Subject: Remote-controlled tracked mower for banks and solar parks

Hello,

We mow road banks, dykes and solar parks for local authorities. Walking behind a mower there is no longer acceptable, so we want a tracked mower that a person steers by radio from safe ground. We and our dealers would take 300 a year.

It should cut 1000 mm wide, at any height from 25 to 160 mm, set from the handset. It works on banks of up to 30 degrees in every direction, drives at 4 km/h or more on the level, and runs two hours between stops. It must also drive with its blades at rest. Wet turf must survive, so please keep the average ground pressure on the level below 15 kPa.

Our trailers leave 1600 mm of width and 1400 mm of length. The panels hang 800 mm above the ground. Our ramps allow 320 kg. Our chargers are 24 V.

Expect stones, stumps, rain, dust and wet clippings. Blade tips may not exceed 96.5 m/s, the usual limit for rotary mowers. A stop command or a lost radio link must halt the drive and bring the blades to rest within 5 s. We change blades in the field with hand tools.

Parts and material should stay near €4,500 a machine, with no more than €20,000 of tooling.

Our maker has sheet-metal, machining, welding and coating shops. Foundries, forges, moulders, rubber firms, gear cutters, heat treaters and electronics houses are within a day's drive.

Regards,
Fleet purchasing

# The design

**What the banks ask for**

I plan for 248 kg, but my tally by groups comes to about 275 kg. Loads use the heavier figure, 275 × 9.81 = 2.7 kN. A 30-degree climb needs 1.35 kN, plus about 0.19 kN of rolling resistance at 8%. In a bump I let one track carry twice its half of the weight, again 2.7 kN.

**Power, width and height**

1. **Petrol for the blades, electricity for the tracks.** At an assumed 10 kW, two hours take 20 kWh. A battery for that weighs about 133 kg at 150 Wh/kg, and at €200/kWh it costs €4,000, nearly the whole budget. A 22 hp engine therefore turns the rotor and a 2.5 kW generator. Two gear motors drive the tracks, which gives steering without a mechanical transmission. Two 12 V batteries in series give the 24 V.

2. **The deck hangs between the tracks.** A deck ahead of tracks set closer together would cut their path too, but 1136 mm of deck sheet plus 1081 mm of track is far over 1400 mm. Between the tracks, a 1000 mm cut fits a deck 1026 wide and a body 1040 wide. With two 30 mm gaps and two 150 mm tracks the machine is 1400 wide. The price is 200 mm uncut on each side, which the next pass must overlap.

3. **Tracks 150 mm wide.** The idlers are 857 mm apart, so the pressure is 2698 / (2 × 150 × 857) = 10.5 kPa.

4. **The engine rides on the deck.** On the frame, its belt would have to follow 160 mm of deck travel. On the deck, the pulleys stay in line. The engine stands behind the spindle because a direct drive at 3500 rpm would give 183 m/s at the tips. Pulleys of 112 and 224 mm about halve that. At the highest cut the engine's top is 678 mm above the ground.

**Tracks that leave the deck its room**

5. **A high sprocket.** The gearbox's underside is at 297 mm and the deck sheet rises to 292 mm. A drive at idler height would stand in the deck's way.

6. **Drive torque.** Twelve teeth at 60 mm pitch give 720 mm a turn and an effective radius of 114.6 mm. At 109 rpm that is 4.7 km/h. The 30-degree climb takes 1536 / 2 × 0.1146 = 88 N m per sprocket, against 97 rated and 150 peak. Motors of 1 kW would be rated for only 75, so these have 1.3 kW: 75 × 1.3 = 97 N m at the same speed. That is 3.8 N m at the motor, or about 5 kPa of shear on its 76 × 85 mm rotor, so it needs no larger frame. As 75 N m takes 50 A, 97 takes 65, and the drivers are rated for 70. The 12 N m motor brake holds 12 × 30 = 360 N m at the sprocket, so the tracks slide before it slips.

7. **Sprocket and wheels.** The sprocket is sand-cast ductile iron. At peak its key presses 150 / 0.0125 = 12 kN on 28 × 3 mm, or 143 MPa. Idlers and rollers are cast iron, each on two sealed 6204 bearings. Patterns cost little at this volume.

8. **A ladder frame.** The tracks hang 105 mm outside the side plates and try to twist them. Gussets lead that twist to closed 40 × 50 × 1.5 mm sills and cross tubes. A ring under each end of the front and rear cross tubes seats a service stand. Side plates, gussets and tubes are S235, cut, folded or sawn, then welded in a jig.

**A deck that stays level**

9. **Four equal bell cranks.** Lifting screws at the corners would need synchronising and would stand in the clippings. The cranks have 200 mm arms to the deck and 88 mm arms to the tie bars. A tube joins the front pair; at the rear the belt cover is in the way, so that pair turns on separate pins.

10. **Two actuators.** About 99 kg hang on the linkage: 99 × 9.81 × 200 / 88 = 2.2 kN, or 1.1 kN each against 1.5 kN rated. Both lever arms shorten together, so on the level this holds nearly unchanged at both ends. Nose-down on a 30-degree bank at the lowest cut, each carries 99 × 9.81 × 200 / 73 / 2 = 1.3 kN. Self-locking screws need no brake. The full 20 to 180 mm asks for 70.5 mm of stroke; the bought 70 mm loses about 1 mm of cut height.

11. **Folded deck, rolled ends.** A pressed bowl needs a tool well beyond €20,000. A 2 mm sheet with two folded sides, rolled rims and die-cut rubber skirts needs only a cutting die. Ribs of 30 × 50 mm carry the engine, spindle and lift lugs.

**A rotor for stones**

12. **Swinging blades.** A rigid bar would pass each blow to the spindle. Two hardened 42CrMo4 blades swing on bolts 320 mm from the axis. Each weighs about 0.44 kg with its centre 0.41 m out: 0.44 × 0.41 × 186.5² = 6.3 kN, taken as 6.7 kN.

13. **Clutch and brake.** An electromagnetic clutch lets the machine drive with its blades at rest. Without current it brakes with 12 N m, 24 at the rotor. With an estimated inertia of 0.31 kg m², stopping takes 0.31 × 186.5 / 24 = 2.4 s.

**Fuel and leads across a slope**

14. **An outlet at each end of the tank.** Inside, it holds 898 × 88 × 171 mm = 13.5 litres. The outlets meet in a tee below, so the lower end feeds the engine.

15. **Loops to the moving deck.** Leads leave the rear box through grommets and lie on welded tabs. Starter, generator, clutch and ignition leads and the fuel hose hang in loops for the lift's travel. The stop circuit opens the drive contactor, releases the clutch and earths the ignition; a lost radio link does the same.

**How it is made**

- Laser and brake: side plates, track beams, deck, pedestal, hood, tank and cranks.
- Turret press: rear panel and hood mesh, which have many repeated openings.
- Saw and drill: frame tubes, deck ribs and tie bars.
- Sand casting and turning: sprockets, wheels and spindle housing.
- Turning: spindle, axles, pins, blade bolts, stand rings and, from tempered bar, the rotor hub.
- Outside shops: die-cut skirts, hardening of blades and blade bolts, control board.
- Bought: engine, generator, gear motors, actuators, clutch, tracks, belts, bearings and electrics.

**Order of assembly and service**

1. Weld the frame in a jig, ream the lift bosses in line, coat it and press in the bushes.
2. Fit the wheels with slack tensioners, then lift, gear motors and sprockets.
3. On a bench, bolt the engine to its pedestal. Hang the generator belt before the clutch closes it in.
4. Build the deck with spindle and tensioner, lower engine and generator onto it, then fit blade belt, rotor and skirts.
5. Lower the frame over the deck and pin the four arms.
6. Fit tank, electrics, rear panel, hood and tracks.
7. Run the engine with the clutch released, set its governor to 3500 rpm and seal it.

The blade belt is changed with the deck lowered, after sliding its cover forward. The generator belt needs the engine unit lifted and the clutch removed; I accept that for a compact drive.

**Check against the brief**

- Cut width: met, 1000 mm.
- Cut height: met, about 20 to 179 mm, set by radio. The handset isn't in the model yet and must be chosen to match the receiver.
- 30-degree banks: to be tested. Continuous climbing takes 88 N m of the gear motors' rated 97, but at 15% rolling resistance instead of my assumed 8% it would take all 97. The drag in long grass must be measured before release; if it is higher still, the gear motors must grow. A full-speed climb would draw 2 × 50 × 88 / 75 = 117 A against the generator's 90, so the control slows it to 3 km/h, or 75 A. I estimate backward tipping at 44 degrees at the highest cut, and sliding on turf at about 39; grip on wet turf is to be tested. The engine's permitted tilt must be confirmed.
- Speed on the level: met, 4.7 km/h.
- Two hours: to be tested. Across 30 degrees about 2 litres stay unusable; 11.5 litres at an assumed 4.5 l/h give 2.6 h.
- Driving with blades at rest: met.
- Ground pressure: met, 10.5 kPa.
- Trailer: met, 1400 wide and 1220 long over lamps and stop button.
- Panels: met, 709 mm with the keys in the fuel cap.
- Mass: 248 kg planned, 275 by tally; both are below 320, to be weighed.
- 24 V: met, two 12 V batteries in series with a socket for a 5 A charger.
- Stones, stumps, rain, dust and wet clippings: to be tested.
- Tip speed: met at 1781 rpm, 93.2 m/s; to be tested without load. The belt's cord runs about 2 mm outside both pulleys, so the rotor turns at 116 / 228 of the engine's speed, not half. Governors often gain 5% unloaded: one set for 3600 rpm under load could then let the tips reach 100.7 m/s. This one is therefore set and sealed at 3500 rpm without load.
- Stopping: the drive brakes close when power drops. The machine's halt on a bank and the blades' 2.4 s are to be tested against the 5 s, counted from the command or the loss of the link.
- Blade change: to be tested. Two spanners and a torque wrench with a flat ring head do it, as only 60 mm lie above the bolt, but from beneath a raised machine. It must first rest on four rigid stands, each rated for its whole weight, with the deck lowered, the main switch off and the spark-plug lead pulled. The stands are to come with the machine, but aren't drawn yet. Their 18 mm pins stand in the rings under the cross tubes, since a bare tube 40 mm wide could slide off. At 600 mm high they leave 330 mm under the blades; raising the machine onto them in the field is part of the test.
- Cost and tooling: not costed. The petrol drive, folded deck, welded tubes and bought drives serve them, but a priced parts list and tool quotes are needed before release.

Three weak spots remain. I estimate that a track's front end splays 8 mm when the machine skids on one idler; if the track comes off in turning tests, the front gussets must be thicker, as the track leaves them little room to grow outward. The deck may resonate near the engine's 58 Hz, so the first machine gets a run-up test, and stiffer ribs if it shakes. If a jam makes the clutch slip at 100 N m, the rotor key sees 200 N m, or 314 MPa on the hub without counting friction; the keyway must be inspected afterwards. The blade brake acts through this key too, so the hub is of quenched and tempered 42CrMo4, which yields above 500 MPa; S235 would give way.

design.py (build123d, millimetres) builds the pieces and their assembly, and ends with product, the parts list, where each made piece names the folder of its shop programs. Its other words: bodies: what moves as one, the first standing still; joins: how the copies of a body hold; joints: a tree, each at 0 in the pose drawn; loops: pins that close a linkage; couples: gears, screws, belts and cables; cables: drawn only; order: each copy with the way it comes from, and how far; show: about six seconds of the product at work; yearly: how many are made in a year; spec: the ratings, loads, sizes and flows of such a product; drives: what moves each axis; tools: tool points with their payload. Part 1 of 4:

FILE: design.py
"""Tracked radio-controlled mower. +x is its left side, -y is forward, z is up."""

import functools
from math import acos, asin, atan2, copysign, cos, degrees, dist, hypot, pi, radians, sin, sqrt, tan

from build123d import *


SIDES = (1, -1)  # left, right
X, Y, Z = Vector(1, 0, 0), Vector(0, 1, 0), Vector(0, 0, 1)
FOOT = (Align.CENTER, Align.CENTER, Align.MIN)
HEAD = (Align.CENTER, Align.CENTER, Align.MAX)
CLEAR = {3: 3.4, 4: 4.5, 5: 5.5, 6: 6.6, 8: 9, 10: 11, 12: 13, 16: 16.5}  # holes for screws
PITCH = {3: 0.5, 4: 0.7, 5: 0.8, 6: 1, 8: 1.25, 10: 1.5, 12: 1.75, 16: 2}
WASHER = {6: (6.4, 12, 1.6), 8: (8.4, 16, 1.6), 10: (10.5, 20, 2), 12: (13, 24, 2.5), 16: (17, 30, 3)}  # ISO 7089
WIDE_WASHER, THIN_NUT = (13, 37, 3), 5  # ISO 7093 M12; height of ISO 4035 M10
WELD_NUT, WELD_NUT_HOLE = (14, 6.5), 10.5  # DIN 929 M8: flats and height; the hole that its collar centres in
HEXAGON = {4: (7, 2.8, 3.2), 5: (8, 3.5, 4.7), 6: (10, 4, 5.2), 8: (13, 5.3, 6.8), 10: (16, 6.4, 8.4), 12: (18, 7.5, 10.8), 16: (24, 10, 14.8)}  # flats, head, nut
CLINCH = {5: (6.4, 8.7, 2), 6: (8.7, 11, 4)}  # shank, body, height
E_CLIP = {10: (8, 16, 1), 12: (9, 18.5, 1.1)}  # DIN 6799 by shaft: groove, outside, thickness
KEY_W, KEY_H, KEY_SEAT, KEYWAY = 8, 7, 4, 3.3  # DIN 6885
END_WASHER_D, END_WASHER_T = 40, 8  # thick enough to bridge a hub's bore under the full pull of its bolt
# Of each bearing only the ring that turns is tight
TIGHT, SHAFT_TIGHT, SLIP = 0.02, 0.01, 0.02  # interference in N7 bores and on k5 shafts; play in H7 bores, on g6 axles and in keyed hubs

# Body
PLATE, SHEET = 4, 1.5
BODY_X = 520
BAY_X = BODY_X - PLATE
NOSE_Y, TAIL_Y, TOP_Z = -585, 580, 620
NOSE_Z, CHIN_Y, CHIN_Z = 317, -564, 297
LEG_Y = (-364, 440)
HOOD_R, CROWN_Y, HOOD_ARC, HOOD_BACK_Y = 720, -162, 34.5, -152
HOOD_AXIS_Z = TOP_Z - HOOD_R
HOOD_SCREW_IN, HOOD_SCREW_Z, HOOD_SCREW_ANGLES = 18, (366, 453), (2.2, 16, 29.8)
RAIL_W, RELIEF, HOOD_RIB_T = 35, 4, 6
SPARE_HOLE, SPARE_D, NOSE_SLOT = (-495, 318), 16, (-525, 347)
CRESCENT_Y, CRESCENT_Z, CRESCENT_W, CRESCENT_H, CRESCENT_BAR = 151, 579, 356, 53, 42
# Sills and cross tubes make a ladder that keeps the tracks from splaying
CROSS_TUBE, CROSS_WALL, VENT_HOLE, LADDER_Z = (40, 50), 1.5, 6, 330
CROSS_AT, MIDDLE_Y, MIDDLE_L = ((-545, LADDER_Z), (440, 325)), -180, 2 * (BAY_X - CROSS_TUBE[0])
SILL_X, SILL_Y = BAY_X - CROSS_TUBE[0] / 2, (CROSS_AT[0][0] + CROSS_TUBE[0] / 2, 230)
SERVICE_SEAT, SERVICE_SEAT_X = (24, 32, 12), 494  # bore, outside, height; out here a stand passes the deck's rounded ends
TAB_W, TAB_L, TAB_T, RAIL_TAB_Y, RAIL_TAB_Z, WALL_TAB_Z = 28, 34, 4, (340, 150, -100), 591, 361
REST_Y, REST_Z, REST_GAP = -188, 584, 0.2  # with its screws out, the hood lies on two tabs and on the front cross tube
LAMP_X, LAMP_Z, LAMP_W, LAMP_H, LAMP_DEEP, LAMP_STUD = 260, 391, 150, 75, 27, 50
# Hood openings: x across, s along the arc from the crown
VENT_X, VENT_S, VENT_PITCH, VENT_W = (148, 305), 121, 58, 35
EYE_S, SMILE_S, SMILE_W, SMILE_H = 339, 424, 328, 46
MESH_T, MESH_X, MESH_S, MESH_HOLE, MESH_PITCH = 0.8, 318, (76, 432), 4, 7
MESH_FIELDS = [(side * x, s, across, along) for side in SIDES for x, s, across, along in
               [*((sum(VENT_X) / 2, VENT_S + k * VENT_PITCH, 22, 5) for k in range(3)), (214, EYE_S, 23, 11)]]
MESH_FIELDS += [(0, VENT_S + 2 * VENT_PITCH + 4, 36, 5), (0, SMILE_S - 14, 44, 4), (0, SMILE_S - 35, 30, 2)]

# Rear box and what it holds
BOX_Y, BOX_Z, BOX_LIP = 470, 330, 25
WALL_Y, FLOOR_Z, LIP_Y = BOX_Y + SHEET, BOX_Z + SHEET, TAIL_Y - SHEET
PANEL_W, PANEL_H, PANEL_Z = 1028, 282, (BOX_Z + TOP_Z) / 2
PANEL_SCREWS = [(x, PANEL_Z + z) for x in (-480, 0, 480) for z in (-131, 131)]
LOUVRE_L, LOUVRE_W, LOUVRE_H, LOUVRE_X, LOUVRE_Z, LOUVRE_PITCH, LOUVRE_COUNT = 100, 12, 6, (370, 220), 416, 24, 7
STOP_AT, ROCKER_AT, METER_AT = (-200, 550), (-300, 550), (-410, 550)
BUTTONS_AT = [(x, 425) for x in (STOP_AT[0], ROCKER_AT[0], METER_AT[0])]
BUTTON_HOLE, ROCKER_HOLE, METER_HOLE = 22.3, (13, 19.3), (59, 29)
BATTERY_L, BATTERY_W, BATTERY_H, BATTERY_POST = 181, 77, 167, (76, 24)  # 12 V 20 Ah block
PACK_X, STRAP_T, STRAP_Z, STRAP_W, PAD_W, PAD_T, PAD_FITTED = 275, 2, 390, 30, 25, 5, 3.5
STRAP_INSIDE = (BATTERY_L + PAD_FITTED, BATTERY_W + PAD_FITTED)
AERIAL_AT, AERIAL_THREAD, AERIAL_PITCH, AERIAL_STUB = (333, 525), 12, 1, 12  # upright on the box's roof, which is its ground plane
DRAIN_D, DRAIN_X = 8, (-490, 0, 490)
BATTERY_X = [PACK_X + side * BATTERY_L / 2 for side in SIDES]
PACK_TOP = FLOOR_Z + BATTERY_H
STRAP_SCREW, HOLDER_SCREW = BATTERY_L + 20, (25, 20)
DRIVERS_AT, DRIVER_SCREW = ((-135, 415), (-305, 415)), (68, 32)
CONTACTOR_AT, FUSE_AT, BRANCH_AT, EQUALISER_AT, BUS_AT = ((20 + 92 * k, 566) for k in range(5))
DRIVER_FUSES_AT, SOLENOID_AT, RECEIVER_AT, SMALL_SCREW = (-55, 500), (40, 470), (-400, 500), 36
BOARD_AT, BOARD_W, BOARD_H, BOARD_T, BOARD_HOLES, STANDOFF = (-190, 545), 160, 100, 1.6, (150, 90), 10
GROMMETS_AT, GROMMET_HOLE, GROMMET_BORE = ((35, 390), (-30, 390), (-425, 390)), 40, 32
FAN_AT, FAN, FAN_DEEP, FAN_HOLES, GUARD_T = (526, 478), 92, 25, 82.5, 6  # 92 mm frame fan
SOCKET_AT, SOCKET_SCREW = (532, 578), 21
UNIT_STUDS = [(x + i * DRIVER_SCREW[0], z + j * DRIVER_SCREW[1]) for x, z in DRIVERS_AT for i in SIDES for j in SIDES]
UNIT_STUDS += [(x + i * SMALL_SCREW, z) for x, z in (CONTACTOR_AT, FUSE_AT, BRANCH_AT, EQUALISER_AT, BUS_AT, DRIVER_FUSES_AT, SOLENOID_AT, RECEIVER_AT) for i in SIDES]
PACK_STUDS = [(PACK_X + i * STRAP_SCREW, STRAP_Z) for i in SIDES] + [(PACK_X + i * HOLDER_SCREW[0], PACK_TOP + HOLDER_SCREW[1]) for i in SIDES]
WALL_STUDS = UNIT_STUDS + PACK_STUDS  # their heads lie flush on the tank's side of the wall
BOARD_SCREWS = [(BOARD_AT[0] + i * BOARD_HOLES[0] / 2, BOARD_AT[1] + j * BOARD_HOLES[1] / 2) for i in SIDES for j in SIDES]
BOARD_PLUGS = {  # middle of each connector on the board
    "supply": (-58, 42), "contactor": (-41, 42), "fan": (-27, 42), "stop": (8, 42), "buttons": (25, 42), "meter": (42, 42), "receiver": (58, 42),
    "left lift": (-58, -42), "right lift": (-43, -42), "left lamp": (-28, -42), "right lamp": (-15, -42), "clutch": (-3, -42), "starter": (10, -42), "ignition": (22, -42),
    "left driver": (38, -42), "right driver": (58, -42)}
EAR_T = 3

# Fuel tank
TANK_X, TANK_Y, TANK_W, TANK_Z, TANK_TOP, TANK_T = 450, 417, 90, 455, 628, 1
NECK_X, NECK_D, NECK_H, NECK_THREAD, NECK_PITCH = 385, 54, 18, 42, 2
# An outlet at each end and a tee below them: across a bank the lower one feeds the engine
OUTLET_X, OUTLET_D, OUTLET_L, TAP_THREAD, TAP_PITCH, TAP_L = 380, 14, 10, 10, 1, 50
TEE_Y, TEE_Z, TEE_LUG, TEE_BLOCK, TEE_ARM, HOSE_D = 428, CROSS_AT[1][1] + CROSS_TUBE[1] / 2, 25, 14, 28, 12
TANK_EAR_X, TANK_EAR_Z, TANK_EAR_PITCH = 468, 545, 70
TANK_SCREWS = [(i * TANK_EAR_X, TANK_EAR_Z + j * TANK_EAR_PITCH / 2) for i in SIDES for j in SIDES]

# Running gear
TRACK_X, TRACK_W, TRACK_T, TRACK_LUG, TRACK_LINKS, TRACK_CORD = 625, 150, 20, 12, 42, 12.6  # 150 x 60 x 42 rubber track
HORN_H, HORN_X, TREAD_X, TRACK_PHASE = 26, 27, 42, 0.5
IDLER_R, ROLLER_R, SPROCKET_R = 80, 65, 102
IDLER_Y, ROLLER_Y = (-405, 452), (-82, 171)
IDLER_Z, ROLLER_Z = IDLER_R + TRACK_T + TRACK_LUG, ROLLER_R + TRACK_T + TRACK_LUG
SPROCKET_Y, SPROCKET_Z, TEETH, TOOTH_R, SPOKES = 312, 363, 12, 117, 5
SPROCKET_W, SPROCKET_HUB_D, SPROCKET_HUB_L, SHAFT_D = 20, 56, 44, 25
WHEEL_W, WHEEL_RIM, WHEEL_WEB, WHEEL_HUB_D, WHEEL_HUB_L, WHEEL_LIP_D = 28, 8, 6, 60, 44, 42
WHEEL_BEARING, WHEEL_RING = (20, 47, 14), (49.5, 1.75)  # 6204; DIN 472 groove and thickness
BEAM_T, BEAM_Z, CHEEK_Z, CHEEK_R, CHEEK_PAST, AXLE_L = 3, 150, 73, 35, 17, 90
CHEEK_X = AXLE_L / 2 + BEAM_T
SHELF_Y = (-385, 452)
TENSION_SLOT, TENSION_T, TENSION_W, TENSION_H, TENSION_UP, TENSION_BACK, TENSION_ROD, LUG_FROM_AXLE = 40, 4, 32, 27, 17, 22, 140, (125, 85)
TENSION_HOLE = 10.3  # the rod is welded into it
# The bolts draw the cheeks in, and clamp the inner rings between the axle's shoulder and its spacer
AXLE_THREAD, AXLE_TAP, AXLE_SHORT, AXLE_PLAY, SPACER_D, LEAD_IN = 12, 24, 0.3, 0.2, 28, 1
GUSSET_Y, FRONT_GUSSET_Y, GUSSET_H, GUSSET_NECK = (-112, 185, 417), -336, 202, (20, 175)
DRIVE_PLATE_T, DRIVE_SCREWS = 5, [(SPROCKET_Y + side * 38, 268) for side in SIDES]
DRIVE_HOLE, DRIVE_HOLE_D = (SPROCKET_Y, 293), 24
GEAR_RATIO, GEAR_OFFSET, GEAR_LEAN, GEAR_DEEP, GEAR_PCD, SNOUT_D, SNOUT_L = 30, 80, 20, 80, 96, 60, 65
MOTOR_D, MOTOR_L, BRAKE_L = 140, 130, 65
GEAR_BOLTS = [(SPROCKET_Y + GEAR_PCD / 2 * cos(a), SPROCKET_Z + GEAR_PCD / 2 * sin(a)) for a in (radians(45 + GEAR_LEAN + 90 * k) for k in range(4))]
MOTOR_Y, MOTOR_Z = SPROCKET_Y - GEAR_OFFSET * sin(radians(GEAR_LEAN)), SPROCKET_Z + GEAR_OFFSET * cos(radians(GEAR_LEAN))

# Deck lift
PIVOT_Y, PIVOT_Z, CRANK, ARM, CRANK_T = (-444, 10), 334, 88, 200, 8
LIFT_X, TIE, TIE_WALL, TIE_PAST, LINK_GAP, LINK_PIN, ROD_PIN = 478, 30, 2, 20, 0.5, 12, 10
BUSH, BUSH_FLANGE, LINK_BUSH, LINK_FLANGE, BUSH_OVER = (20, 23, 20), (30, 1.5), (LINK_PIN, 16, 6), (20, 2), 0.04
# DIN 988 shims, moved from one end of a bush to the other to take up what welding has shifted
PIVOT_SHIM, DECK_SHIM = (BUSH[0], 28, 1.5), (LINK_PIN, 18, 1)
CRANK_X = LIFT_X - TIE / 2 - LINK_GAP - LINK_FLANGE[1] - CRANK_T / 2
LUG_X = CRANK_X - CRANK_T / 2 - LINK_GAP - LINK_FLANGE[1]
TIE_Z = PIVOT_Z + CRANK
BOSS_D, BOSS_L, BOSS_SPIGOT = 36, 50, 30
HUB_COLLAR, HUB_L, HUB_SPIGOT, SHAFT_TUBE_D = 6, 26, 28, 32
HUB_X = CRANK_X + CRANK_T / 2 + HUB_COLLAR
PIVOT_PIN = (30, 4, BUSH[0], BODY_X + BUSH_FLANGE[1] + PIVOT_SHIM[2] + LINK_GAP - HUB_X, 16, 24)  # head, its height, shoulder, its length, thread, its length
DECK_PIN = (18, 9, LINK_PIN, 10, 10, 16)  # ISO 7379
FORK_Y, FORK_Z, FORK_T, FORK_GAP = -308, 490, 4, 16
POST_Y, POST_Z, POST_D, POST_PLATE, EYE_W = -2, 478, 36, 100, 18
POST_L = BAY_X - PLATE - LIFT_X - EYE_W / 2 - LINK_GAP
ACTUATOR_L = hypot(FORK_Y - POST_Y, FORK_Z - POST_Z)
CUT_Z, CUT_RANGE = 130, (20, 180)  # at the lowest cut the skirts are 10 over the ground
ARM_RANGE = [degrees(asin((height - CUT_Z) / ARM)) for height in CUT_RANGE]
STROKE = [hypot(FORK_Y - CRANK * sin(radians(a)) - POST_Y, FORK_Z - CRANK * (1 - cos(radians(a))) - POST_Z) - ACTUATOR_L for a in ARM_RANGE]

# Deck
DECK_X, DECK_Z, DECK_T, DECK_DEEP, DECK_END = 513, 242, 2, 117, 575
# A grid of ribs under lugs, pedestal, spindle and generator keeps the engine from rocking in time with the rotor
DECK_RIB, DECK_RIB_L, DECK_RIB_Y = (30, 50), 2 * (DECK_X - 2 * DECK_T), [y + ARM for y in PIVOT_Y]
ENGINE_RIB_X, SPINDLE_RIB_Y, GENERATOR_RIB_Y, TAIL_RIB_L = 141, 82, -20, 120
ENGINE_RIB_L, SPINDLE_RIB_L = DECK_RIB_Y[1] - DECK_RIB_Y[0] - DECK_RIB[0], 2 * ENGINE_RIB_X - DECK_RIB[0]
GENERATOR_RIB_L = (DECK_RIB_L - DECK_RIB[0]) / 2 - ENGINE_RIB_X
STRIP_R, STRIP_T, STRIP_H, STRIP_ARC, STRIP_GAP, STRIP_BOLTS, STRIP_Z = 800, 3, 26, 26.4, 3, 6, 226
SKIRT_T, SKIRT_Z, SKIRT_FLAPS, SKIRT_SLIT = 4, 120, 4, 4  # the slits are as wide as the die needs
RIM_R, RIM_H, RIM_ARC = STRIP_R - STRIP_T - SKIRT_T, 50, 79.4
ARC_Y = STRIP_R - DECK_END
BOLT_ANGLES = [(k - (STRIP_BOLTS - 1) / 2) * STRIP_ARC / STRIP_BOLTS for k in range(STRIP_BOLTS)]
LUG_T, LUG_W, LUG_DEEP, LUG_TAB, LUG_TAB_X = 6, 60, 38, 12, 26
# Engine, belts and rotor
ENGINE_Y, ENGINE_BOLT, CRANK_D, CRANK_KEY, CRANK_KEY_L, CRANK_L = 200, 90, 25.4, 6.35, 63.5, 80  # SAE bolt circle of 254, 1 inch shaft
SPINDLE_Y = -10  # ahead of the deck's middle, which leaves the tensioner room to swing in between the pulleys
STAND_T, STAND_H, STAND_FOOT, PEDESTAL_T, PEDESTAL_X, PEDESTAL_Y = 3, 110, 32, 4, 150, (55, 345)
STAND_Z = DECK_Z + STAND_H
PEDESTAL_BOLTS = [(side * (PEDESTAL_X + 18), y) for side in SIDES for y in (130, 240, 300)]
PEDESTAL_WALL_Y, CLUTCH_LEAD_Z = PEDESTAL_Y[1] - 5, 312
COVER_T, COVER_Y, COVER_FOOT = 1, (SPINDLE_Y - 125, PEDESTAL_Y[0] + 7), 22
COVER_SCREWS = [(side * 100, COVER_Y[0] - 13) for side in SIDES]
GENERATOR_SPAN, GENERATOR_TURN, GENERATOR_BOLT, GENERATOR_STAND = 306, 20, 42, (130, 62)
GENERATOR_PLAN = Pos(0, ENGINE_Y) * Rot(0, 0, GENERATOR_TURN) * Pos(-GENERATOR_SPAN, 0)
GENERATOR_SLOTS = [(i * 40, j * (GENERATOR_STAND[1] + 17)) for i in SIDES for j in SIDES]
GENERATOR_FEET = [tuple((GENERATOR_PLAN * Pos(*slot)).position)[:2] for slot in GENERATOR_SLOTS]
GENERATOR_SLIDE = 24  # travel of the stand in its slots
# A brace from the pedestal to a tongue of the stand keeps the generator from swaying in time with the engine
BRACE_X, BRACE_Y, BRACE_END, BRACE_ACCESS, TONGUE_W, TONGUE_END = -126, (80, 212), 84, 28, 104, 120
BRACE_BOLTS = [(108, side * 40) for side in SIDES]  # from the generator's axis
ENGINE_PULLEY, GENERATOR_PULLEY, GROOVE_Z, GROOVE_FLANK = 100, 71, 330, tan(radians(19))  # SPA pitch diameters
CLUTCH_PULLEY, SPINDLE_PULLEY, BELT_RIBS, RIB_PITCH, BELT_BACK, BELT_Z = 112, 224, 10, 3.56, 2.2, 271  # ISO 9982 section PK, about 22 kW
PULLEY_W = 40
PULLEY_Z, PULLEY_TOP = BELT_Z - 12, BELT_Z + PULLEY_W / 2
CLUTCH_D, CLUTCH_HUB, STAY_ARM = 136, (266, GROOVE_Z - 10), 128
TENSIONER_AT, TENSIONER_PEG, JOCKEY_AT, JOCKEY_D = (104, 245), (0, 20), (83, 121), 70  # on the slack side
CUT_WIDTH, BLADE_PIVOT, BLADE_T, BLADE_EDGE, BLADE_BEVEL, BLADE_LAND = 1000, 320, 5, 100, 25, 0.5
BLADE_HEEL, BLADE_LEAD, BLADE_DROP, BLADE_KNEE, BLADE_SLOPE = 28, 38, 10, 36, 20
BLADE_TIP = sqrt((CUT_WIDTH / 2) ** 2 - BLADE_LEAD**2) - BLADE_PIVOT
BLADE_BOLT, BLADE_PILOT, BLADE_FLATS = (46, 8, 30, BLADE_T + 0.8, 16, 34), 20, 36
CARRIER_Z, CARRIER_T, GUARD_DISC_T = CUT_Z + BLADE_DROP + BLADE_T + 0.5, 8, 3
ROTOR_HUB_D, ROTOR_HUB_T, ROTOR_HUB_L, ROTOR_PCD, ROTOR_SPIGOT = 100, 12, 24, 76, (45, 6)
SPINDLE_BEARING, SPINDLE_RING, SPINDLE_GAP, COLLAR_D, COLLAR_L = (30, 62, 16), (65, 2), 36, 38, 6  # 6206; DIN 472
COLLAR_Z = CARRIER_Z + CARRIER_T + ROTOR_HUB_L
LOWER_Z = COLLAR_Z + COLLAR_L
UPPER_Z = LOWER_Z + SPINDLE_BEARING[2] + SPINDLE_GAP
SEAT_Z = UPPER_Z + SPINDLE_BEARING[2]
SPINDLE_ENDS = (CARRIER_Z + CARRIER_T - ROTOR_SPIGOT[1] + 1, PULLEY_TOP - 1)
SPINDLE_KEYS = ((SHAFT_D, SPINDLE_ENDS[0] + 14.5, 25), (SPINDLE_BEARING[0], PULLEY_TOP - 17, 28))  # shaft, middle, length
SPINDLE_TAP, SPINDLE_FLOAT = 22, 0.3
HOUSING_D, HOUSING_FLANGE, HOUSING_FLANGE_T, HOUSING_PCD, HOUSING_LIP = 76, 130, 12, 106, (56, 4)
HOUSING_ENDS = (LOWER_Z - HOUSING_LIP[1], SEAT_Z + 6)


def outline(*corners):
    """A face through corners (x, y) or (x, y, radius)."""
    with BuildSketch(mode=Mode.PRIVATE) as sketch:
        Polygon(*(c[:2] for c in corners), align=None)
        for c in corners:
            if len(c) == 3:
                fillet(sketch.vertices().sort_by_distance((*c[:2], 0))[0], c[2])
    face = sketch.sketch.face()
    return face if face.normal_at().Z > 0 else -face


def folded(line, t, bend=1):
    """The section of a sheet that lies to the left of the line, bent at a radius of so many thicknesses."""
    inner, outer = (bend * t,), ((bend + 1) * t,)
    ways = [(Vector(b) - Vector(a)).normalized() for a, b in zip(line, line[1:])]
    near, far = [], []
    for point, a, b in zip(line, ways[:1] + ways, ways + ways[-1:]):
        other = Vector(point) + Z.cross(a + b) * (t / (1 + a.dot(b)))
        turn = a.cross(b).Z
        radii = [(), ()] if abs(turn) < 1e-6 else [outer, inner] if turn > 0 else [inner, outer]
        near.append((*point, *radii[0]))
        far.append((other.X, other.Y, *radii[1]))
    return outline(*near, *far[::-1])


def turned(*profile):
    """A piece revolved about z from corners (radius, z)."""
    with BuildPart(mode=Mode.PRIVATE) as part:
        with BuildSketch(Plane.XZ):
            add(outline(*profile))
        revolve(axis=Axis.Z)
    return part.part


def sleeve(bore, d, length, edge=0.5):
    r, o = bore / 2, d / 2
    return turned((r + edge, 0), (o - edge, 0), (o, edge), (o, length - edge), (o - edge, length), (r + edge, length), (r, length - edge), (r, edge))


def holes(d, places):
    """Round holes in the open sketch."""
    with Locations(*places):
        Circle(d / 2, mode=Mode.SUBTRACT)


def square(half):
    return [(i * half, j * half) for i in SIDES for j in SIDES]


def polar(r, angle, centre=(0, 0)):
    return centre[0] + r * cos(radians(angle)), centre[1] + r * sin(radians(angle))


def wrap(wheels, out=0):
    """The taut loop round wheels (x, y, radius), given anticlockwise; it starts where it meets the first. A negative radius presses on its back."""
    pairs = list(zip(wheels, wheels[1:] + wheels[:1]))
    leave = [degrees(atan2(b[1] - a[1], b[0] - a[0]) - acos((a[2] - b[2]) / dist(a[:2], b[:2]))) for a, b in pairs]
    edges = []
    for (a, b), start, end in zip(pairs, leave[-1:] + leave, leave):
        arc = [polar(a[2] + out, start + (end - start) % copysign(360, a[2]) * f, a) for f in (0, 0.5, 1)]
        edges += [Edge.make_three_point_arc(*arc), Edge.make_line(arc[2], polar(b[2] + out, end, b))]
    return edges


def at(x, y, z, axis=Z, x_dir=None):
    """A place whose z lies along axis."""
    axis = Vector(axis)
    return Plane((x, y, z), x_dir or (X if abs(axis.Z) > 0.99 else Z.cross(axis)), axis).location


# ---------------------------------------------------------------- body


def on_hood(angle, inside=0):
    return polar(HOOD_R - inside, 90 + angle, (CROWN_Y, HOOD_AXIS_Z))


def hood_plane(s, inside=0):
    """The plane that touches the hood s along its arc; its y points forward."""
    angle = degrees(s / HOOD_R)
    return Plane((0, *on_hood(angle, inside)), -X, (0, *polar(1, 90 + angle)))


def brow(inside=0):
    """The corner between the nose and the slope of the hood."""
    y, z = on_hood(HOOD_ARC, inside)
    return NOSE_Y + inside, z - (y - NOSE_Y - inside) * tan(radians(HOOD_ARC))


HOOD_SCREWS = [(NOSE_Y + HOOD_SCREW_IN, z) for z in HOOD_SCREW_Z] + [on_hood(a, HOOD_SCREW_IN) for a in HOOD_SCREW_ANGLES]
FAN_SCREWS = [(FAN_AT[0] + y, FAN_AT[1] + z) for y, z in square(FAN_HOLES / 2)]
SOCKET_SCREWS = [(SOCKET_AT[0] + side * SOCKET_SCREW, SOCKET_AT[1]) for side in SIDES]


def side_plate(side):
    rail_foot = TOP_Z - 3 * PLATE
    with BuildPart() as part:
        with BuildSketch(Plane.YZ) as sketch:
            add(outline((NOSE_Y, NOSE_Z, 12), (CHIN_Y + 2, CHIN_Z - 2, 12), (LEG_Y[0], CHIN_Z - 2, 60), (LEG_Y[0], BEAM_Z - 8), (LEG_Y[1], BEAM_Z - 8),
                        (LEG_Y[1], 255, 30), (TAIL_Y, BOX_Z - 4), (TAIL_Y, TOP_Z), (BOX_Y, TOP_Z), (BOX_Y, rail_foot), (HOOD_BACK_Y, rail_foot),
                        (HOOD_BACK_Y, TOP_Z), on_hood(0), on_hood(HOOD_ARC), (*brow(), 2 * SHEET)))
            with BuildLine():
                ThreePointArc(on_hood(0), on_hood(HOOD_ARC / 2), on_hood(HOOD_ARC))
                Line(on_hood(HOOD_ARC), on_hood(0))
            make_face()
            with BuildLine():  # window onto the lift
                sill = Polyline((-220, 492), (-220, 355), (-491, 355))
                nook = RadiusArc(sill @ 1, (-533, 392), -48)
                jamb = Line(nook @ 1, (-533, 462))
                arch = RadiusArc(jamb @ 1, (-306, 553), 640)
                RadiusArc(arch @ 1, sill @ 0, -78)
            make_face(mode=Mode.SUBTRACT)
            fillet([sketch.vertices().sort_by_distance(corner)[0] for corner in (*sill.vertices(), jamb @ 0, jamb @ 1, arch @ 1)], 4)
            with BuildLine():  # the two halves of the crescent
                ends = [(CRESCENT_Y + i * CRESCENT_W / 2, CRESCENT_Z) for i in SIDES]
                ThreePointArc(ends[0], (CRESCENT_Y, CRESCENT_Z - CRESCENT_H), ends[1])
                Line(*ends)
            make_face(mode=Mode.SUBTRACT)
            with Locations((CRESCENT_Y, CRESCENT_Z - CRESCENT_H / 2)):
                Rectangle(CRESCENT_BAR, CRESCENT_H + 4)
            fillet(sketch.vertices().filter_by_position(Axis.Y, CRESCENT_Z - CRESCENT_H, CRESCENT_Z + 1).filter_by_position(Axis.X, ends[1][0] - 1, ends[0][0] + 1), 2)
            holes(CLEAR[6], HOOD_SCREWS)
            holes(BOSS_SPIGOT + 0.3, [(y, PIVOT_Z) for y in PIVOT_Y])
            holes(SPARE_D, [SPARE_HOLE])
            holes(DRIVE_HOLE_D, [DRIVE_HOLE])
            with Locations(NOSE_SLOT):
                SlotOverall(24, PLATE, mode=Mode.SUBTRACT)
            holes(CLEAR[10], [(POST_Y, POST_Z), *GEAR_BOLTS])
            holes(SNOUT_D + 0.4, [(SPROCKET_Y, SPROCKET_Z)])
            holes(6, DRIVE_SCREWS)  # for clinch studs, flush inside where the deck passes
            if side > 0:
                holes(FAN - 6, [FAN_AT])
                holes(CLEAR[4], FAN_SCREWS)
                holes(23, [SOCKET_AT])
                holes(4, SOCKET_SCREWS)
            else:  # rosette that lets the cooling air out
                with Locations(FAN_AT), PolarLocations(32, 14):
                    SlotOverall(26, 5, mode=Mode.SUBTRACT)
        extrude(amount=-PLATE)
        with BuildSketch(Plane.XZ.offset(-HOOD_BACK_Y - RELIEF)):
            add(folded([(0, rail_foot), (0, TOP_Z), (-RAIL_W, TOP_Z)], PLATE))
        extrude(amount=BOX_Y - HOOD_BACK_Y - 2 * RELIEF, dir=Y)
        if side < 0:
            mirror(about=Plane.YZ, mode=Mode.REPLACE)
    return part.part


def make_left_side_plate():
    return side_plate(1)


def make_right_side_plate():
    return side_plate(-1)


def cheek_sketch():
    """The plate on each side of the wheels: slots for the idlers, holes for the rollers."""
    ends = (IDLER_Y[0] - CHEEK_PAST, IDLER_Y[1] + CHEEK_PAST)
    with BuildSketch(mode=Mode.PRIVATE) as sketch:
        with Locations((sum(ends) / 2, CHEEK_Z + CHEEK_R)):
            SlotCenterToCenter(ends[1] - ends[0], 2 * CHEEK_R)
        with Locations(*((y, IDLER_Z) for y in IDLER_Y)):
            SlotCenterToCenter(TENSION_SLOT, CLEAR[AXLE_THREAD], mode=Mode.SUBTRACT)
        holes(CLEAR[AXLE_THREAD], [(y, ROLLER_Z) for y in ROLLER_Y])
    return sketch.sketch


def track_beam(side):
    with BuildPart() as part:
        with BuildSketch(Plane.YZ.offset(CHEEK_X)):
            add(cheek_sketch())
        extrude(amount=-BEAM_T)
        with BuildSketch(Plane.XZ.offset(-SHELF_Y[0])):
            add(folded([(CHEEK_X, CHEEK_Z + 2 * CHEEK_R), (CHEEK_X, BEAM_Z), (BODY_X - TRACK_X, BEAM_Z)], BEAM_T))
        extrude(amount=SHELF_Y[1] - SHELF_Y[0], dir=Y)
        with BuildSketch(Plane.XY.offset(BEAM_Z)):  # the wheels stand up through the shelf
            with Locations(*((0, y) for y in ROLLER_Y)):
                RectangleRounded(WHEEL_W + 12, 96, 5)
            with Locations(*((0, y) for y in IDLER_Y)):
                RectangleRounded(WHEEL_W + 12, 2 * IDLER_R + TENSION_SLOT - 8, 5)
        extrude(amount=-BEAM_T, mode=Mode.SUBTRACT)
        if side < 0:
            mirror(about=Plane.YZ, mode=Mode.REPLACE)
    return part.part


def make_left_track_beam():
    return track_beam(1)


def make_right_track_beam():
    return track_beam(-1)


def make_inner_cheek():
    with BuildPart() as part:
        with BuildSketch():
            add(cheek_sketch())
            with Locations((sum(SHELF_Y) / 2, BEAM_Z - BEAM_T)):
                Rectangle(SHELF_Y[1] - SHELF_Y[0], 10, align=(Align.CENTER, Align.MAX))
        extrude(amount=BEAM_T / 2, both=True)
    return part.part


def gusset(toe, knee):
    with BuildPart() as part:
        with BuildSketch():
            add(outline((5, 0), (toe, 0), (toe, 4), (GUSSET_NECK[0], knee, 20), (*GUSSET_NECK, 20), (5, GUSSET_H), (0, GUSSET_H), (0, 5)))
        extrude(amount=PLATE / 2, both=True)
    return part.part


def make_gusset():
    return gusset(76, 140)


def make_front_gusset():
    return gusset(60, 58)


def make_tension_lug():
    half = TENSION_W / 2 + 1
    with BuildPart() as part:
        with BuildSketch():
            add(outline((-half, 0), (half, 0), (half, TENSION_H, 3), (-half, TENSION_H, 3)))
            holes(CLEAR[10], [(0, TENSION_UP)])
        extrude(amount=TENSION_T / 2, both=True)
    return part.part


def box_tube(size, wall, length):
    with BuildPart() as part:
        with BuildSketch(Plane.YZ):
            RectangleRounded(*size, 1.5 * wall)
            RectangleRounded(size[0] - 2 * wall, size[1] - 2 * wall, wall / 2, mode=Mode.SUBTRACT)
        extrude(amount=length / 2, both=True)
    return part.part


def vented_tube(length):
    with BuildPart() as part:
        add(box_tube(CROSS_TUBE, CROSS_WALL, length))
        with Locations((0, 0, -CROSS_TUBE[1] / 2)):  # vent for welding
            Cylinder(VENT_HOLE / 2, 4 * CROSS_WALL, mode=Mode.SUBTRACT)
    return part.part


def make_cross_tube():
    return vented_tube(2 * BAY_X)


def make_middle_tube():
    """Ties the sills together ahead of the engine"""
    return vented_tube(MIDDLE_L)


SILL_L, SILL_MIDDLE = SILL_Y[1] - SILL_Y[0], sum(SILL_Y) / 2
SILL_HOLES = [(d, (y - SILL_MIDDLE, z - LADDER_Z)) for d, (y, z) in ((SPARE_D, SPARE_HOLE), *((BOSS_D, (y, PIVOT_Z)) for y in PIVOT_Y))]


def make_sill():
    """Takes the twist of the gussets to the cross tubes; the lift's bosses pass through it"""
    with BuildPart() as part:
        add(box_tube(CROSS_TUBE, CROSS_WALL, SILL_L))
        with BuildSketch(Plane.XZ):
            for d, place in SILL_HOLES:
                with Locations(place):
                    Circle(d / 2)
        extrude(amount=CROSS_TUBE[0], both=True, mode=Mode.SUBTRACT)
    return part.part


def make_service_seat():
    """Takes the 18 mm pin of a stand, with play for the tilt while one end is raised"""
    return sleeve(*SERVICE_SEAT)


def make_post_plate():
    """Doubles the side plate under the actuator's post"""
    with BuildPart() as part:
        with BuildSketch():
            RectangleRounded(POST_PLATE, POST_PLATE, 12)
            holes(CLEAR[10], [(0, 0)])
        extrude(amount=PLATE / 2, both=True)
    return part.part


def make_cable_tab():
    """The leads lie on it and are tied through its slot; two also bear the hood, and one the fuel tee"""
    with BuildPart() as part:
        with BuildSketch():
            add(outline((0, -TAB_W / 2), (TAB_L, -TAB_W / 2, 5), (TAB_L, TAB_W / 2, 5), (0, TAB_W / 2)))
            with Locations((TAB_L / 2, 0)):
                SlotOverall(TAB_L - 10, 6, mode=Mode.SUBTRACT)
        extrude(amount=TAB_T)
    return part.part


def make_drive_plate():
    """Doubles the side plate under the gearbox."""
    with BuildPart() as part:
        with BuildSketch():
            with Locations((SPROCKET_Y, SPROCKET_Z - 20)):
                RectangleRounded(140, 180, 16)
            holes(SNOUT_D + 0.4, [(SPROCKET_Y, SPROCKET_Z)])
            holes(CLEAR[10], GEAR_BOLTS)
            holes(CLEAR[6], DRIVE_SCREWS)
            holes(DRIVE_HOLE_D, [DRIVE_HOLE])
        extrude(amount=DRIVE_PLATE_T / 2, both=True)
    return part.part


def make_rear_box():
    with BuildPart() as part:
        with BuildSketch(Plane.YZ):
            add(folded([(LIP_Y, TOP_Z - BOX_LIP), (LIP_Y, TOP_Z), (BOX_Y, TOP_Z), (BOX_Y, BOX_Z), (LIP_Y, BOX_Z), (LIP_Y, BOX_Z + BOX_LIP)], SHEET))
        extrude(amount=BAY_X, both=True)
        with BuildSketch(Plane.XZ.offset(-BOX_Y)):
            for d, places in ((5, WALL_STUDS), (CLINCH[6][0], TANK_SCREWS), (4.2, BOARD_SCREWS), (GROMMET_HOLE, GROMMETS_AT)):
                with Locations(*places):
                    Circle(d / 2)
        extrude(amount=-SHEET, mode=Mode.SUBTRACT)
        with BuildSketch(Plane.XZ.offset(-LIP_Y)), Locations(*PANEL_SCREWS):
            Circle(CLINCH[5][0] / 2)
        extrude(amount=SHEET, mode=Mode.SUBTRACT)
        with Locations(*((x, LIP_Y - 18, BOX_Z) for x in DRAIN_X)):
            Cylinder(DRAIN_D / 2, 4 * SHEET, mode=Mode.SUBTRACT)
        with Locations((*AERIAL_AT, TOP_Z)):
            Cylinder(AERIAL_THREAD / 2 + 0.25, 4 * SHEET, mode=Mode.SUBTRACT)
    return part.part


def on_panel(x, z):
    """A place on the machine's tail in the rear panel's own flat."""
    return -x, z - PANEL_Z


LOUVRES = [on_panel(x, LOUVRE_Z + k * LOUVRE_PITCH) for x in LOUVRE_X for k in range(LOUVRE_COUNT)]


def make_rear_panel():
    """Louvres on the left, controls on the right"""
    half, lip = LOUVRE_L / 2, LOUVRE_L / 2 - LOUVRE_H
    with BuildPart(mode=Mode.PRIVATE) as louvre:
        with BuildSketch(Plane.YZ):
            add(outline((-LOUVRE_W / 2, 0), (LOUVRE_W / 2, 0), (-LOUVRE_W / 2, LOUVRE_H)))
        extrude(amount=half, both=True)
        with BuildSketch():
            add(outline((-lip, -LOUVRE_W / 2), (lip, -LOUVRE_W / 2), (half, LOUVRE_W / 2), (-half, LOUVRE_W / 2)))
        with BuildSketch(Plane.XZ) as front:
            add(outline((-half, 0), (half, 0), (lip, LOUVRE_H), (-lip, LOUVRE_H)))
        extrude(front.sketch, amount=LOUVRE_W, both=True, mode=Mode.INTERSECT)
    with BuildPart() as part:
        with BuildSketch():
            Rectangle(PANEL_W, PANEL_H)
            holes(CLEAR[5], [on_panel(*p) for p in PANEL_SCREWS])
            holes(BUTTON_HOLE, [on_panel(*p) for p in (STOP_AT, *BUTTONS_AT)])
            for place, size in ((ROCKER_AT, ROCKER_HOLE), (METER_AT, METER_HOLE)):
                with Locations(on_panel(*place)):
                    Rectangle(*size, mode=Mode.SUBTRACT)
        extrude(amount=SHEET)
        with Locations(*((*p, SHEET) for p in LOUVRES)):
            add(louvre.part)
        with Locations(*LOUVRES):
            add(louvre.part, mode=Mode.SUBTRACT)
    return part.part


def make_hood():
    half, (inner, outer), w = BAY_X - 0.5, VENT_X, VENT_W / 2
    with BuildPart() as part:
        with BuildSketch(Plane.YZ):
            add(folded([on_hood(HOOD_ARC), brow(), (NOSE_Y, NOSE_Z), (CHIN_Y, CHIN_Z)], SHEET))
            add(folded([(HOOD_BACK_Y, TOP_Z - 18), (HOOD_BACK_Y, TOP_Z), on_hood(0)], SHEET))
            with BuildLine():
                for inside in (0, SHEET):
                    ThreePointArc(*(on_hood(HOOD_ARC * f, inside) for f in (0, 0.5, 1)))
                for angle in (0, HOOD_ARC):
                    Line(on_hood(angle), on_hood(angle, SHEET))
            make_face()
        extrude(amount=half, both=True)
        with BuildSketch(hood_plane(VENT_S), hood_plane(VENT_S + VENT_PITCH)):
            with Locations(*((side * (inner + outer) / 2, 0) for side in SIDES)):
                RectangleRounded(outer - inner, VENT_W, 12)
        with BuildSketch(hood_plane(VENT_S + 2 * VENT_PITCH)):
            add(outline((inner + 45, -w, 6), (outer, -w, 12), (outer, w, 12), (inner + 4, w, 2)))
            mirror(about=Plane.YZ)
            add(outline((-134, 4 - w, 4), (134, 4 - w, 4), (97, 4 + w, 8), (-97, 4 + w, 8)))
        with BuildSketch(hood_plane(EYE_S)):
            add(outline((133, -39, 10), (299, -39, 14), (274, 39, 16), (133, 39, 10)))
            mirror(about=Plane.YZ)
        with BuildSketch(hood_plane(SMILE_S - SMILE_H / 2)) as smile:
            with BuildLine():
                arc = ThreePointArc((-SMILE_W / 2 - 4, SMILE_H / 2), (0, -SMILE_H / 2), (SMILE_W / 2 + 4, SMILE_H / 2))
                Line(arc @ 1, arc @ 0)
            make_face()
            fillet(smile.vertices(), 1.5)
        with BuildSketch(Plane.XZ.offset(-NOSE_Y)), Locations(*((side * LAMP_X, LAMP_Z) for side in SIDES)):
            Circle(7)
            with GridLocations(2 * LAMP_STUD, 0, 2, 1):
                Circle(CLEAR[5] / 2)
        extrude(amount=6, both=True, mode=Mode.SUBTRACT)
    return part.part


def make_hood_rib():
    """Welded inside each edge of the hood and tapped for its screws; its foot and its heel lie on the frame"""
    deep, foot, start = 32, LADDER_Z + CROSS_TUBE[1] / 2 + REST_GAP, 0.8
    with BuildPart() as part:
        with BuildSketch() as sketch:
            with BuildLine():
                for inside in (SHEET, deep):
                    ThreePointArc(on_hood(start, inside), on_hood(HOOD_ARC / 2, inside), on_hood(HOOD_ARC, inside))
                Line(on_hood(start, SHEET), on_hood(start, deep))
                Polyline(on_hood(HOOD_ARC, SHEET), brow(SHEET), (NOSE_Y + SHEET, foot), (NOSE_Y + deep, foot), brow(deep), on_hood(HOOD_ARC, deep))
            make_face()
            with Locations((REST_Y, REST_Z)):
                Rectangle(TAB_W - 4, 8, align=(Align.CENTER, Align.MIN))
            fillet(sketch.vertices().sort_by_distance((*brow(SHEET), 0))[0], 6)
            holes(6, HOOD_SCREWS)
        extrude(amount=HOOD_RIB_T / 2, both=True)
    return part.part


def make_hood_mesh():
    first, last = (degrees(s / HOOD_R) for s in MESH_S)
    with BuildPart() as part:
        with BuildSketch(Plane.YZ):
            with BuildLine():
                for inside in (SHEET, SHEET + MESH_T):
                    ThreePointArc(on_hood(first, inside), on_hood((first + last) / 2, inside), on_hood(last, inside))
                for angle in (first, last):
                    Line(on_hood(angle, SHEET), on_hood(angle, SHEET + MESH_T))
            make_face()
        extrude(amount=MESH_X, both=True)
        scale_s = HOOD_R / (HOOD_R - SHEET - MESH_T / 2)
        with Locations(*(hood_plane(s + (j - (along - 1) / 2) * MESH_PITCH * scale_s, SHEET).location * Pos(x + (i - (across - 1) / 2) * MESH_PITCH, 0)
                         for x, s, across, along in MESH_FIELDS for i in range(across) for j in range(along))):
            Box(MESH_HOLE, MESH_HOLE, 4, mode=Mode.SUBTRACT)
    return part.part


def make_battery_strap():
    """Holds both batteries against the wall of the rear box"""
    (half, deep), foot = STRAP_INSIDE, STRAP_SCREW + 12
    with BuildPart() as part:
        with BuildSketch():
            add(folded([(-foot, 0), (-half, 0), (-half, deep), (half, deep), (half, 0), (foot, 0)], STRAP_T))
        extrude(amount=STRAP_W / 2, both=True)
        with BuildSketch(Plane.XZ), GridLocations(2 * STRAP_SCREW, 0, 2, 1):
            Circle(CLEAR[5] / 2)
        extrude(amount=-STRAP_T, mode=Mode.SUBTRACT)
    return part.part


def make_battery_pad():
    """Stuck round the inside of the strap, and squeezed by 30%"""
    (half, deep), start = STRAP_INSIDE, 12
    with BuildPart() as part:
        with BuildSketch():
            add(outline((-half, start), (PAD_T - half, start), (PAD_T - half, deep - PAD_T), (half - PAD_T, deep - PAD_T), (half - PAD_T, start), (half, start),
                        (half, deep, STRAP_T), (-half, deep, STRAP_T)))
        extrude(amount=PAD_W / 2, both=True)
    return part.part


def make_battery_holder():
    """Holds them down; its slots take up their height"""
    with BuildPart() as part:
        with BuildSketch(Plane.YZ):
            add(folded([(0, HOLDER_SCREW[1] + 12), (0, 0), (40, 0)], STRAP_T))
        extrude(amount=HOLDER_SCREW[0] + 25, both=True)
        with BuildSketch(Plane.XZ), Locations(*((side * HOLDER_SCREW[0], HOLDER_SCREW[1]) for side in SIDES)):
            SlotCenterToCenter(6, CLEAR[5], rotation=90)
        extrude(amount=-STRAP_T, mode=Mode.SUBTRACT)
    return part.part


def make_control_board():
    with BuildPart() as part:
        with BuildSketch():
            RectangleRounded(BOARD_W, BOARD_H, 3)
            with GridLocations(*BOARD_HOLES, 2, 2):
                Circle(1.6, mode=Mode.SUBTRACT)
        extrude(amount=BOARD_T)
    return part.part


# ---------------------------------------------------------------- fuel tank

TANK_H = TANK_TOP - TANK_T - TANK_Z


def make_tank_shell():
    with BuildPart() as part:
        with BuildSketch(Plane.YZ):
            add(folded([(-TANK_W / 2, TANK_H), (-TANK_W / 2, 0), (TANK_W / 2 - TANK_T, 0)], TANK_T))
        extrude(amount=TANK_X - TANK_T, both=True)
        with GridLocations(2 * OUTLET_X, 0, 2, 1):
            Cylinder(OUTLET_D / 2 + 0.15, 4 * TANK_T, mode=Mode.SUBTRACT)
    return part.part


def make_tank_back():
    with BuildPart() as part:
        with BuildSketch():
            Rectangle(2 * (TANK_X - TANK_T), TANK_H, align=(Align.CENTER, Align.MIN))
        extrude(amount=TANK_T)
    return part.part


def make_tank_end():
    with BuildPart() as part:
        with BuildSketch():
            add(outline((-TANK_W / 2, 0, 2 * TANK_T), (TANK_W / 2, 0), (TANK_W / 2, TANK_H), (-TANK_W / 2, TANK_H)))
        extrude(amount=TANK_T / 2, both=True)
    return part.part


def make_tank_top():
    with BuildPart() as part:
        with BuildSketch():
            RectangleRounded(2 * TANK_X + 6, TANK_W + 6, 3)
            holes(NECK_D - 5.7, [(NECK_X, 0)])
        extrude(amount=TANK_T)
    return part.part

def make_tank_ear():
    """Carries the tank on the wall of the rear box"""
    out = TANK_EAR_X - TANK_X
    with BuildPart() as part:
        with BuildSketch():
            add(folded([(out + 12, 0), (0, 0), (0, -60)], STRAP_T))
        extrude(amount=TANK_EAR_PITCH / 2 + 15, both=True)
        with BuildSketch(Plane.XZ), Locations(*((out, side * TANK_EAR_PITCH / 2) for side in SIDES)):
            Circle(CLEAR[6] / 2)
        extrude(amount=STRAP_T, mode=Mode.SUBTRACT)
    return part.part


def make_filler_neck():
    r, o = NECK_THREAD / 2, NECK_D / 2
    return turned((r, -3), (o - 3.5, -3), (o - 3, -2.5), (o - 3, 0), (o, 0), (o, NECK_H - 0.5), (o - 0.5, NECK_H), (r + 0.5, NECK_H), (r, NECK_H - 0.5))


def make_fuel_outlet():
    """Boss for the M10 x 1 fuel tap"""
    r, o, bore = OUTLET_D / 2, OUTLET_D / 2 + 2, TAP_THREAD / 2
    return turned((bore, 2), (r, 2), (r, 0), (o, 0), (o, 0.5 - OUTLET_L), (o - 0.5, -OUTLET_L), (bore, -OUTLET_L))


def make_fuel_tap():
    with BuildPart() as part:
        add(turned((0, OUTLET_L), (TAP_THREAD / 2, OUTLET_L), (TAP_THREAD / 2, 0), (9, 0), (9, -28), (4, -28), (4, 3 - TAP_L), (3.3, -TAP_L), (0, -TAP_L)))
        with Locations(at(0, 0, -16, -Y)):
            Cylinder(7, 15, align=FOOT)
            with Locations((0, -8, 15)):  # lever
                Box(7, 30, 4, align=FOOT)
        Cylinder(2.5, 2 * TAP_L, mode=Mode.SUBTRACT)
    return part.part


def make_fuel_tee():
    """Bought: a barb toward each tap and one upward, and a lug for its screw"""
    middle = TEE_BLOCK / 2
    with BuildPart() as part:
        with BuildSketch(), Locations((0, -TEE_LUG / 2)):
            SlotCenterToCenter(TEE_LUG, TEE_BLOCK, rotation=90)
            holes(CLEAR[5], [(0, -TEE_LUG / 2)])
        extrude(amount=EAR_T)
        Box(TEE_BLOCK, TEE_BLOCK, TEE_BLOCK, align=FOOT)
        for r, mode in ((4, Mode.ADD), (2.5, Mode.SUBTRACT)):
            with Locations(*(at(0, 0, middle, way) for way in (X, -X, Z))):
                Cylinder(r, TEE_ARM, align=FOOT, mode=mode)
    return part.part


# ---------------------------------------------------------------- running gear

TRACK_WHEELS = [(SPROCKET_Y, SPROCKET_Z, SPROCKET_R), (IDLER_Y[0], IDLER_Z, IDLER_R), (IDLER_Y[1], IDLER_Z, IDLER_R)]
CORD = wrap(TRACK_WHEELS, TRACK_CORD)


def link_place(link):
    """On the inner face of the track, so many pitches round it: x along, z outward."""
    s = (link + TRACK_PHASE) % TRACK_LINKS / TRACK_LINKS * sum(e.length for e in CORD)
    for edge in CORD:
        if s <= edge.length:
            along = edge % (s / edge.length)
            return Plane(edge @ (s / edge.length) - along.cross(Z) * TRACK_CORD, along, along.cross(Z)).location
        s -= edge.length


TOOTH_WAY = (link_place(0).position - Vector(SPROCKET_Y, SPROCKET_Z)).normalized()  # a tooth stands in the first pocket


def stump(base, top, start, end, shift=0):
    """A tapered block between two rectangles."""
    with BuildPart(mode=Mode.PRIVATE) as part:
        for size, z, y in ((base, start, 0), (top, end, shift)):
            with BuildSketch(Plane.XY.offset(z)), Locations((0, y)):
                Rectangle(*size)
        loft(ruled=True)
    return part.part


def make_track():
    tread = TRACK_T + TRACK_LUG
    with BuildPart(mode=Mode.PRIVATE) as link:
        for side in SIDES:
            with Locations((4, side * TREAD_X)):
                add(stump((30, 65), (14, 60), TRACK_T - 3, tread - 3))
            with Locations((-1, side * TREAD_X)):
                add(stump((46, 44), (28, 28), TRACK_T - 4, tread))
            with Locations((0, side * HORN_X)):
                add(stump((36, 23), (11, 10), 3, -HORN_H, -side * 3))
    with BuildPart(mode=Mode.PRIVATE) as pocket:
        add(stump((38, SPROCKET_W + 2), (20, SPROCKET_W + 2), -3, TOOTH_R - SPROCKET_R + 2))
        Box(18, 4, tread, align=FOOT)
    with BuildPart() as part:
        for width, out in ((TRACK_W, TRACK_T), (16, TRACK_T + 4)):
            with BuildSketch():
                add(Face(Wire(wrap(TRACK_WHEELS, out))))
                add(Face(Wire(wrap(TRACK_WHEELS))), mode=Mode.SUBTRACT)
            extrude(amount=width / 2, both=True)
        with Locations(*(link_place(k + 0.5) for k in range(TRACK_LINKS))):
            add(link.part)
        with Locations(*(link_place(k) for k in range(TRACK_LINKS))):
            add(pocket.part, mode=Mode.SUBTRACT)
    return part.part


@functools.cache
def sprocket_casting():
    """Teeth, rim and spokes, with 2 degrees of draft from the middle."""
    def wheel(z):
        less = abs(z) * tan(radians(2))
        with BuildSketch(Plane.XY.offset(z), mode=Mode.PRIVATE) as teeth:
            Circle(SPROCKET_R - less)
            with PolarLocations(0, TEETH):
                add(outline((SPROCKET_R - 6, less - 15), (TOOTH_R - less, less - 6, 4), (TOOTH_R - less, 6 - less, 4), (SPROCKET_R - 6, 15 - less)))
        with BuildSketch(Plane.XY.offset(z), mode=Mode.PRIVATE) as windows:
            Circle(SPROCKET_R - 17 + less)
            Circle(SPROCKET_HUB_D / 2 + 8 - less, mode=Mode.SUBTRACT)
            with PolarLocations(SPROCKET_R / 2, SPOKES):
                Rectangle(SPROCKET_R, 18 - 2 * less, mode=Mode.SUBTRACT)
            fillet(windows.vertices(), 7 + less)
        return [teeth.sketch.face(), *sorted(windows.sketch.faces(), key=lambda f: atan2(f.center().Y, f.center().X + 1e-3) % (2 * pi))]

    with BuildPart() as part:
        for k, pair in enumerate(zip(wheel(0), wheel(SPROCKET_W / 2))):
            loft(pair, ruled=True, mode=Mode.SUBTRACT if k else Mode.ADD)
        r, face = SPROCKET_HUB_D / 2, SPROCKET_W / 2
        add(turned((r + 4, face + 1), (r + 6, face - 3, 2), (SPROCKET_R - 14, face - 3, 2), (SPROCKET_R - 12, face + 1)), mode=Mode.SUBTRACT)
        with BuildSketch(Plane.YZ.offset(r), mode=Mode.PRIVATE) as section:
            add(outline((-4, face - 4), (4, face - 4), (2.5, face - 0.5), (-2.5, face - 0.5)))
        rib = extrude(section.sketch, amount=SPROCKET_R - 11 - r, mode=Mode.PRIVATE)
        with PolarLocations(0, SPOKES):  # a rib along each spoke
            add(rib)
        add(turned((0, 0), (r + 4, 0), (r + 4, face), (r, face + 3, 3), (r - 0.5, SPROCKET_HUB_L / 2), (0, SPROCKET_HUB_L / 2)))
        mirror(about=Plane.XY)
    return part.part


def keyed_bore(d, start, end, key=KEY_W, deep=KEYWAY):
    """Cuts a bore with lead-ins and a keyway toward +x from the open piece."""
    r = d / 2
    add(turned((0, start), (r + 0.5, start), (r, start + 0.5), (r, end - 0.5), (r + 0.5, end), (0, end)), mode=Mode.SUBTRACT)
    with Locations((0, 0, start)):
        Box(r + deep, key, end - start, align=(Align.MIN, Align.CENTER, Align.MIN), mode=Mode.SUBTRACT)


def key_seat(d, middle, length, key=KEY_W, deep=KEY_SEAT):
    """Cuts a round-ended seat on the +x side of the open shaft."""
    with BuildSketch(Plane.YZ.offset(d / 2 - deep), mode=Mode.PRIVATE) as seat, Locations((0, middle)):
        SlotOverall(length, key, rotation=90)
    extrude(seat.sketch, amount=deep + 1, mode=Mode.SUBTRACT)


def make_sprocket():
    with BuildPart() as part:
        add(sprocket_casting())
        keyed_bore(SHAFT_D, -SPROCKET_HUB_L / 2, SPROCKET_HUB_L / 2)
    return part.part


def ring_seat(bore, lip, floor, groove, ring, start, end):
    """Corners of a bearing bore from its mouth down: lead-in, circlip groove, seat, lip."""
    r, wide = bore / 2, ring[1] + 0.1
    return [(r + 0.8, end), (r, end - 0.8), (r, groove + wide), (ring[0] / 2, groove + wide), (ring[0] / 2, groove), (r, groove), (r, floor), (lip / 2, floor), (lip / 2, start)]


def wheel_web(r):
    """Corners of one cast face of a wheel, from the hub out to the rim."""
    return [(WHEEL_HUB_D / 2 + 2, WHEEL_W / 2), (WHEEL_HUB_D / 2 + 3, WHEEL_WEB / 2, 4), (r - WHEEL_RIM - 1, WHEEL_WEB / 2, 4), (r - WHEEL_RIM, WHEEL_W / 2)]


def wheel(r):
    hub, end, width = WHEEL_HUB_D / 2, WHEEL_HUB_L / 2, WHEEL_BEARING[2]
    face = [(hub - 1, end), (hub, end - 1), (hub, WHEEL_W / 2), *wheel_web(r), (r - 1.5, WHEEL_W / 2), (r, WHEEL_W / 2 - 1.5)]
    return turned(*ring_seat(WHEEL_BEARING[1] - TIGHT, WHEEL_LIP_D, -width, width, WHEEL_RING, -end, end), *((c[0], -c[1], *c[2:]) for c in face), *face[::-1])


def make_idler():
    return wheel(IDLER_R)


def make_roller():
    return wheel(ROLLER_R)


AXLE_END = AXLE_L / 2 - AXLE_PLAY
SPACER_L = AXLE_END - WHEEL_BEARING[2]


def make_axle():
    r, shoulder, tip = (WHEEL_BEARING[0] - SLIP) / 2, SPACER_D / 2, AXLE_END - AXLE_SHORT
    with BuildPart() as part:
        add(turned((0, -AXLE_END), (shoulder - LEAD_IN, -AXLE_END), (shoulder, LEAD_IN - AXLE_END), (shoulder, -WHEEL_BEARING[2]), (r, -WHEEL_BEARING[2]),
                   (r, tip - 1), (r - 1, tip), (0, tip)))
        with Locations(at(0, 0, -AXLE_END, -Z), at(0, 0, tip)):
            tapped_hole(AXLE_THREAD, AXLE_TAP)
    return part.part


def tapped_hole(d, deep):
    """Cuts a blind tapped hole down from each open place, with the drill's run-on and point."""
    core = round(d - PITCH[d] + 0.01, 1) / 2
    floor = -deep - 3 * PITCH[d]
    add(turned((0, 0), (d / 2, 0), (d / 2, -deep), (core, -deep), (core, floor), (0, floor - core * tan(radians(20)))), mode=Mode.SUBTRACT)


def make_axle_spacer():
    r, o = WHEEL_BEARING[0] / 2 + 0.1, SPACER_D / 2
    return turned((r + 0.3, 0), (o - 0.3, 0), (o, 0.3), (o, SPACER_L - LEAD_IN), (o - LEAD_IN, SPACER_L), (r + 0.3, SPACER_L), (r, SPACER_L - 0.3), (r, 0.3))


def make_tension_bracket():
    back = TENSION_BACK + TENSION_T
    with BuildPart() as part:
        with BuildSketch(Plane.XZ):
            add(folded([(-18, 0), (back, 0), (back, TENSION_H)], TENSION_T))
        extrude(amount=TENSION_W / 2, both=True)
        Cylinder(CLEAR[AXLE_THREAD] / 2, 4 * TENSION_T, mode=Mode.SUBTRACT)
        with Locations(at(back, 0, TENSION_UP, X)):
            Cylinder(TENSION_HOLE / 2, 4 * TENSION_T, mode=Mode.SUBTRACT)
    return part.part


def make_end_washer():
    with BuildPart() as part:
        with BuildSketch():
            Circle(END_WASHER_D / 2)
            holes(11.5, [(0, 0)])
        extrude(amount=END_WASHER_T)
    return part.part


# The gear motor is one bought unit; z = 0 is its flange, and its gear teeth and first stage are left out
SPROCKET_SEAT = TRACK_X - SPROCKET_HUB_L / 2 - BAY_X
OUTPUT_END, OUTPUT_KEY = SPROCKET_SEAT + SPROCKET_HUB_L - 1, 36
GEAR_WHEEL_R, GEAR_WHEEL_Z = 60, (-55, -30)
GEAR_HOLES = [polar(GEAR_PCD / 2, 45 + 90 * k) for k in range(4)]


def make_gearbox_case():
    with BuildPart() as part:
        with BuildSketch():
            add(Face(Wire(wrap([(0, 0, 66), (0, GEAR_OFFSET, MOTOR_D / 2)]))))
        extrude(amount=-GEAR_DEEP)
        fillet(part.edges().group_by(Axis.Z)[0], 5)
        add(turned((0, 0), (SNOUT_D / 2, 0), (SNOUT_D / 2, SNOUT_L - 2), (SNOUT_D / 2 - 2, SNOUT_L), (0, SNOUT_L)))
        add(gear_output(0.1), mode=Mode.SUBTRACT)
        with Locations((0, GEAR_OFFSET, -GEAR_DEEP)):
            add(motor_shaft(0.1), mode=Mode.SUBTRACT)
        with Locations(*GEAR_HOLES):
            Cylinder(5, 22, align=HEAD, mode=Mode.SUBTRACT)
    return part.part
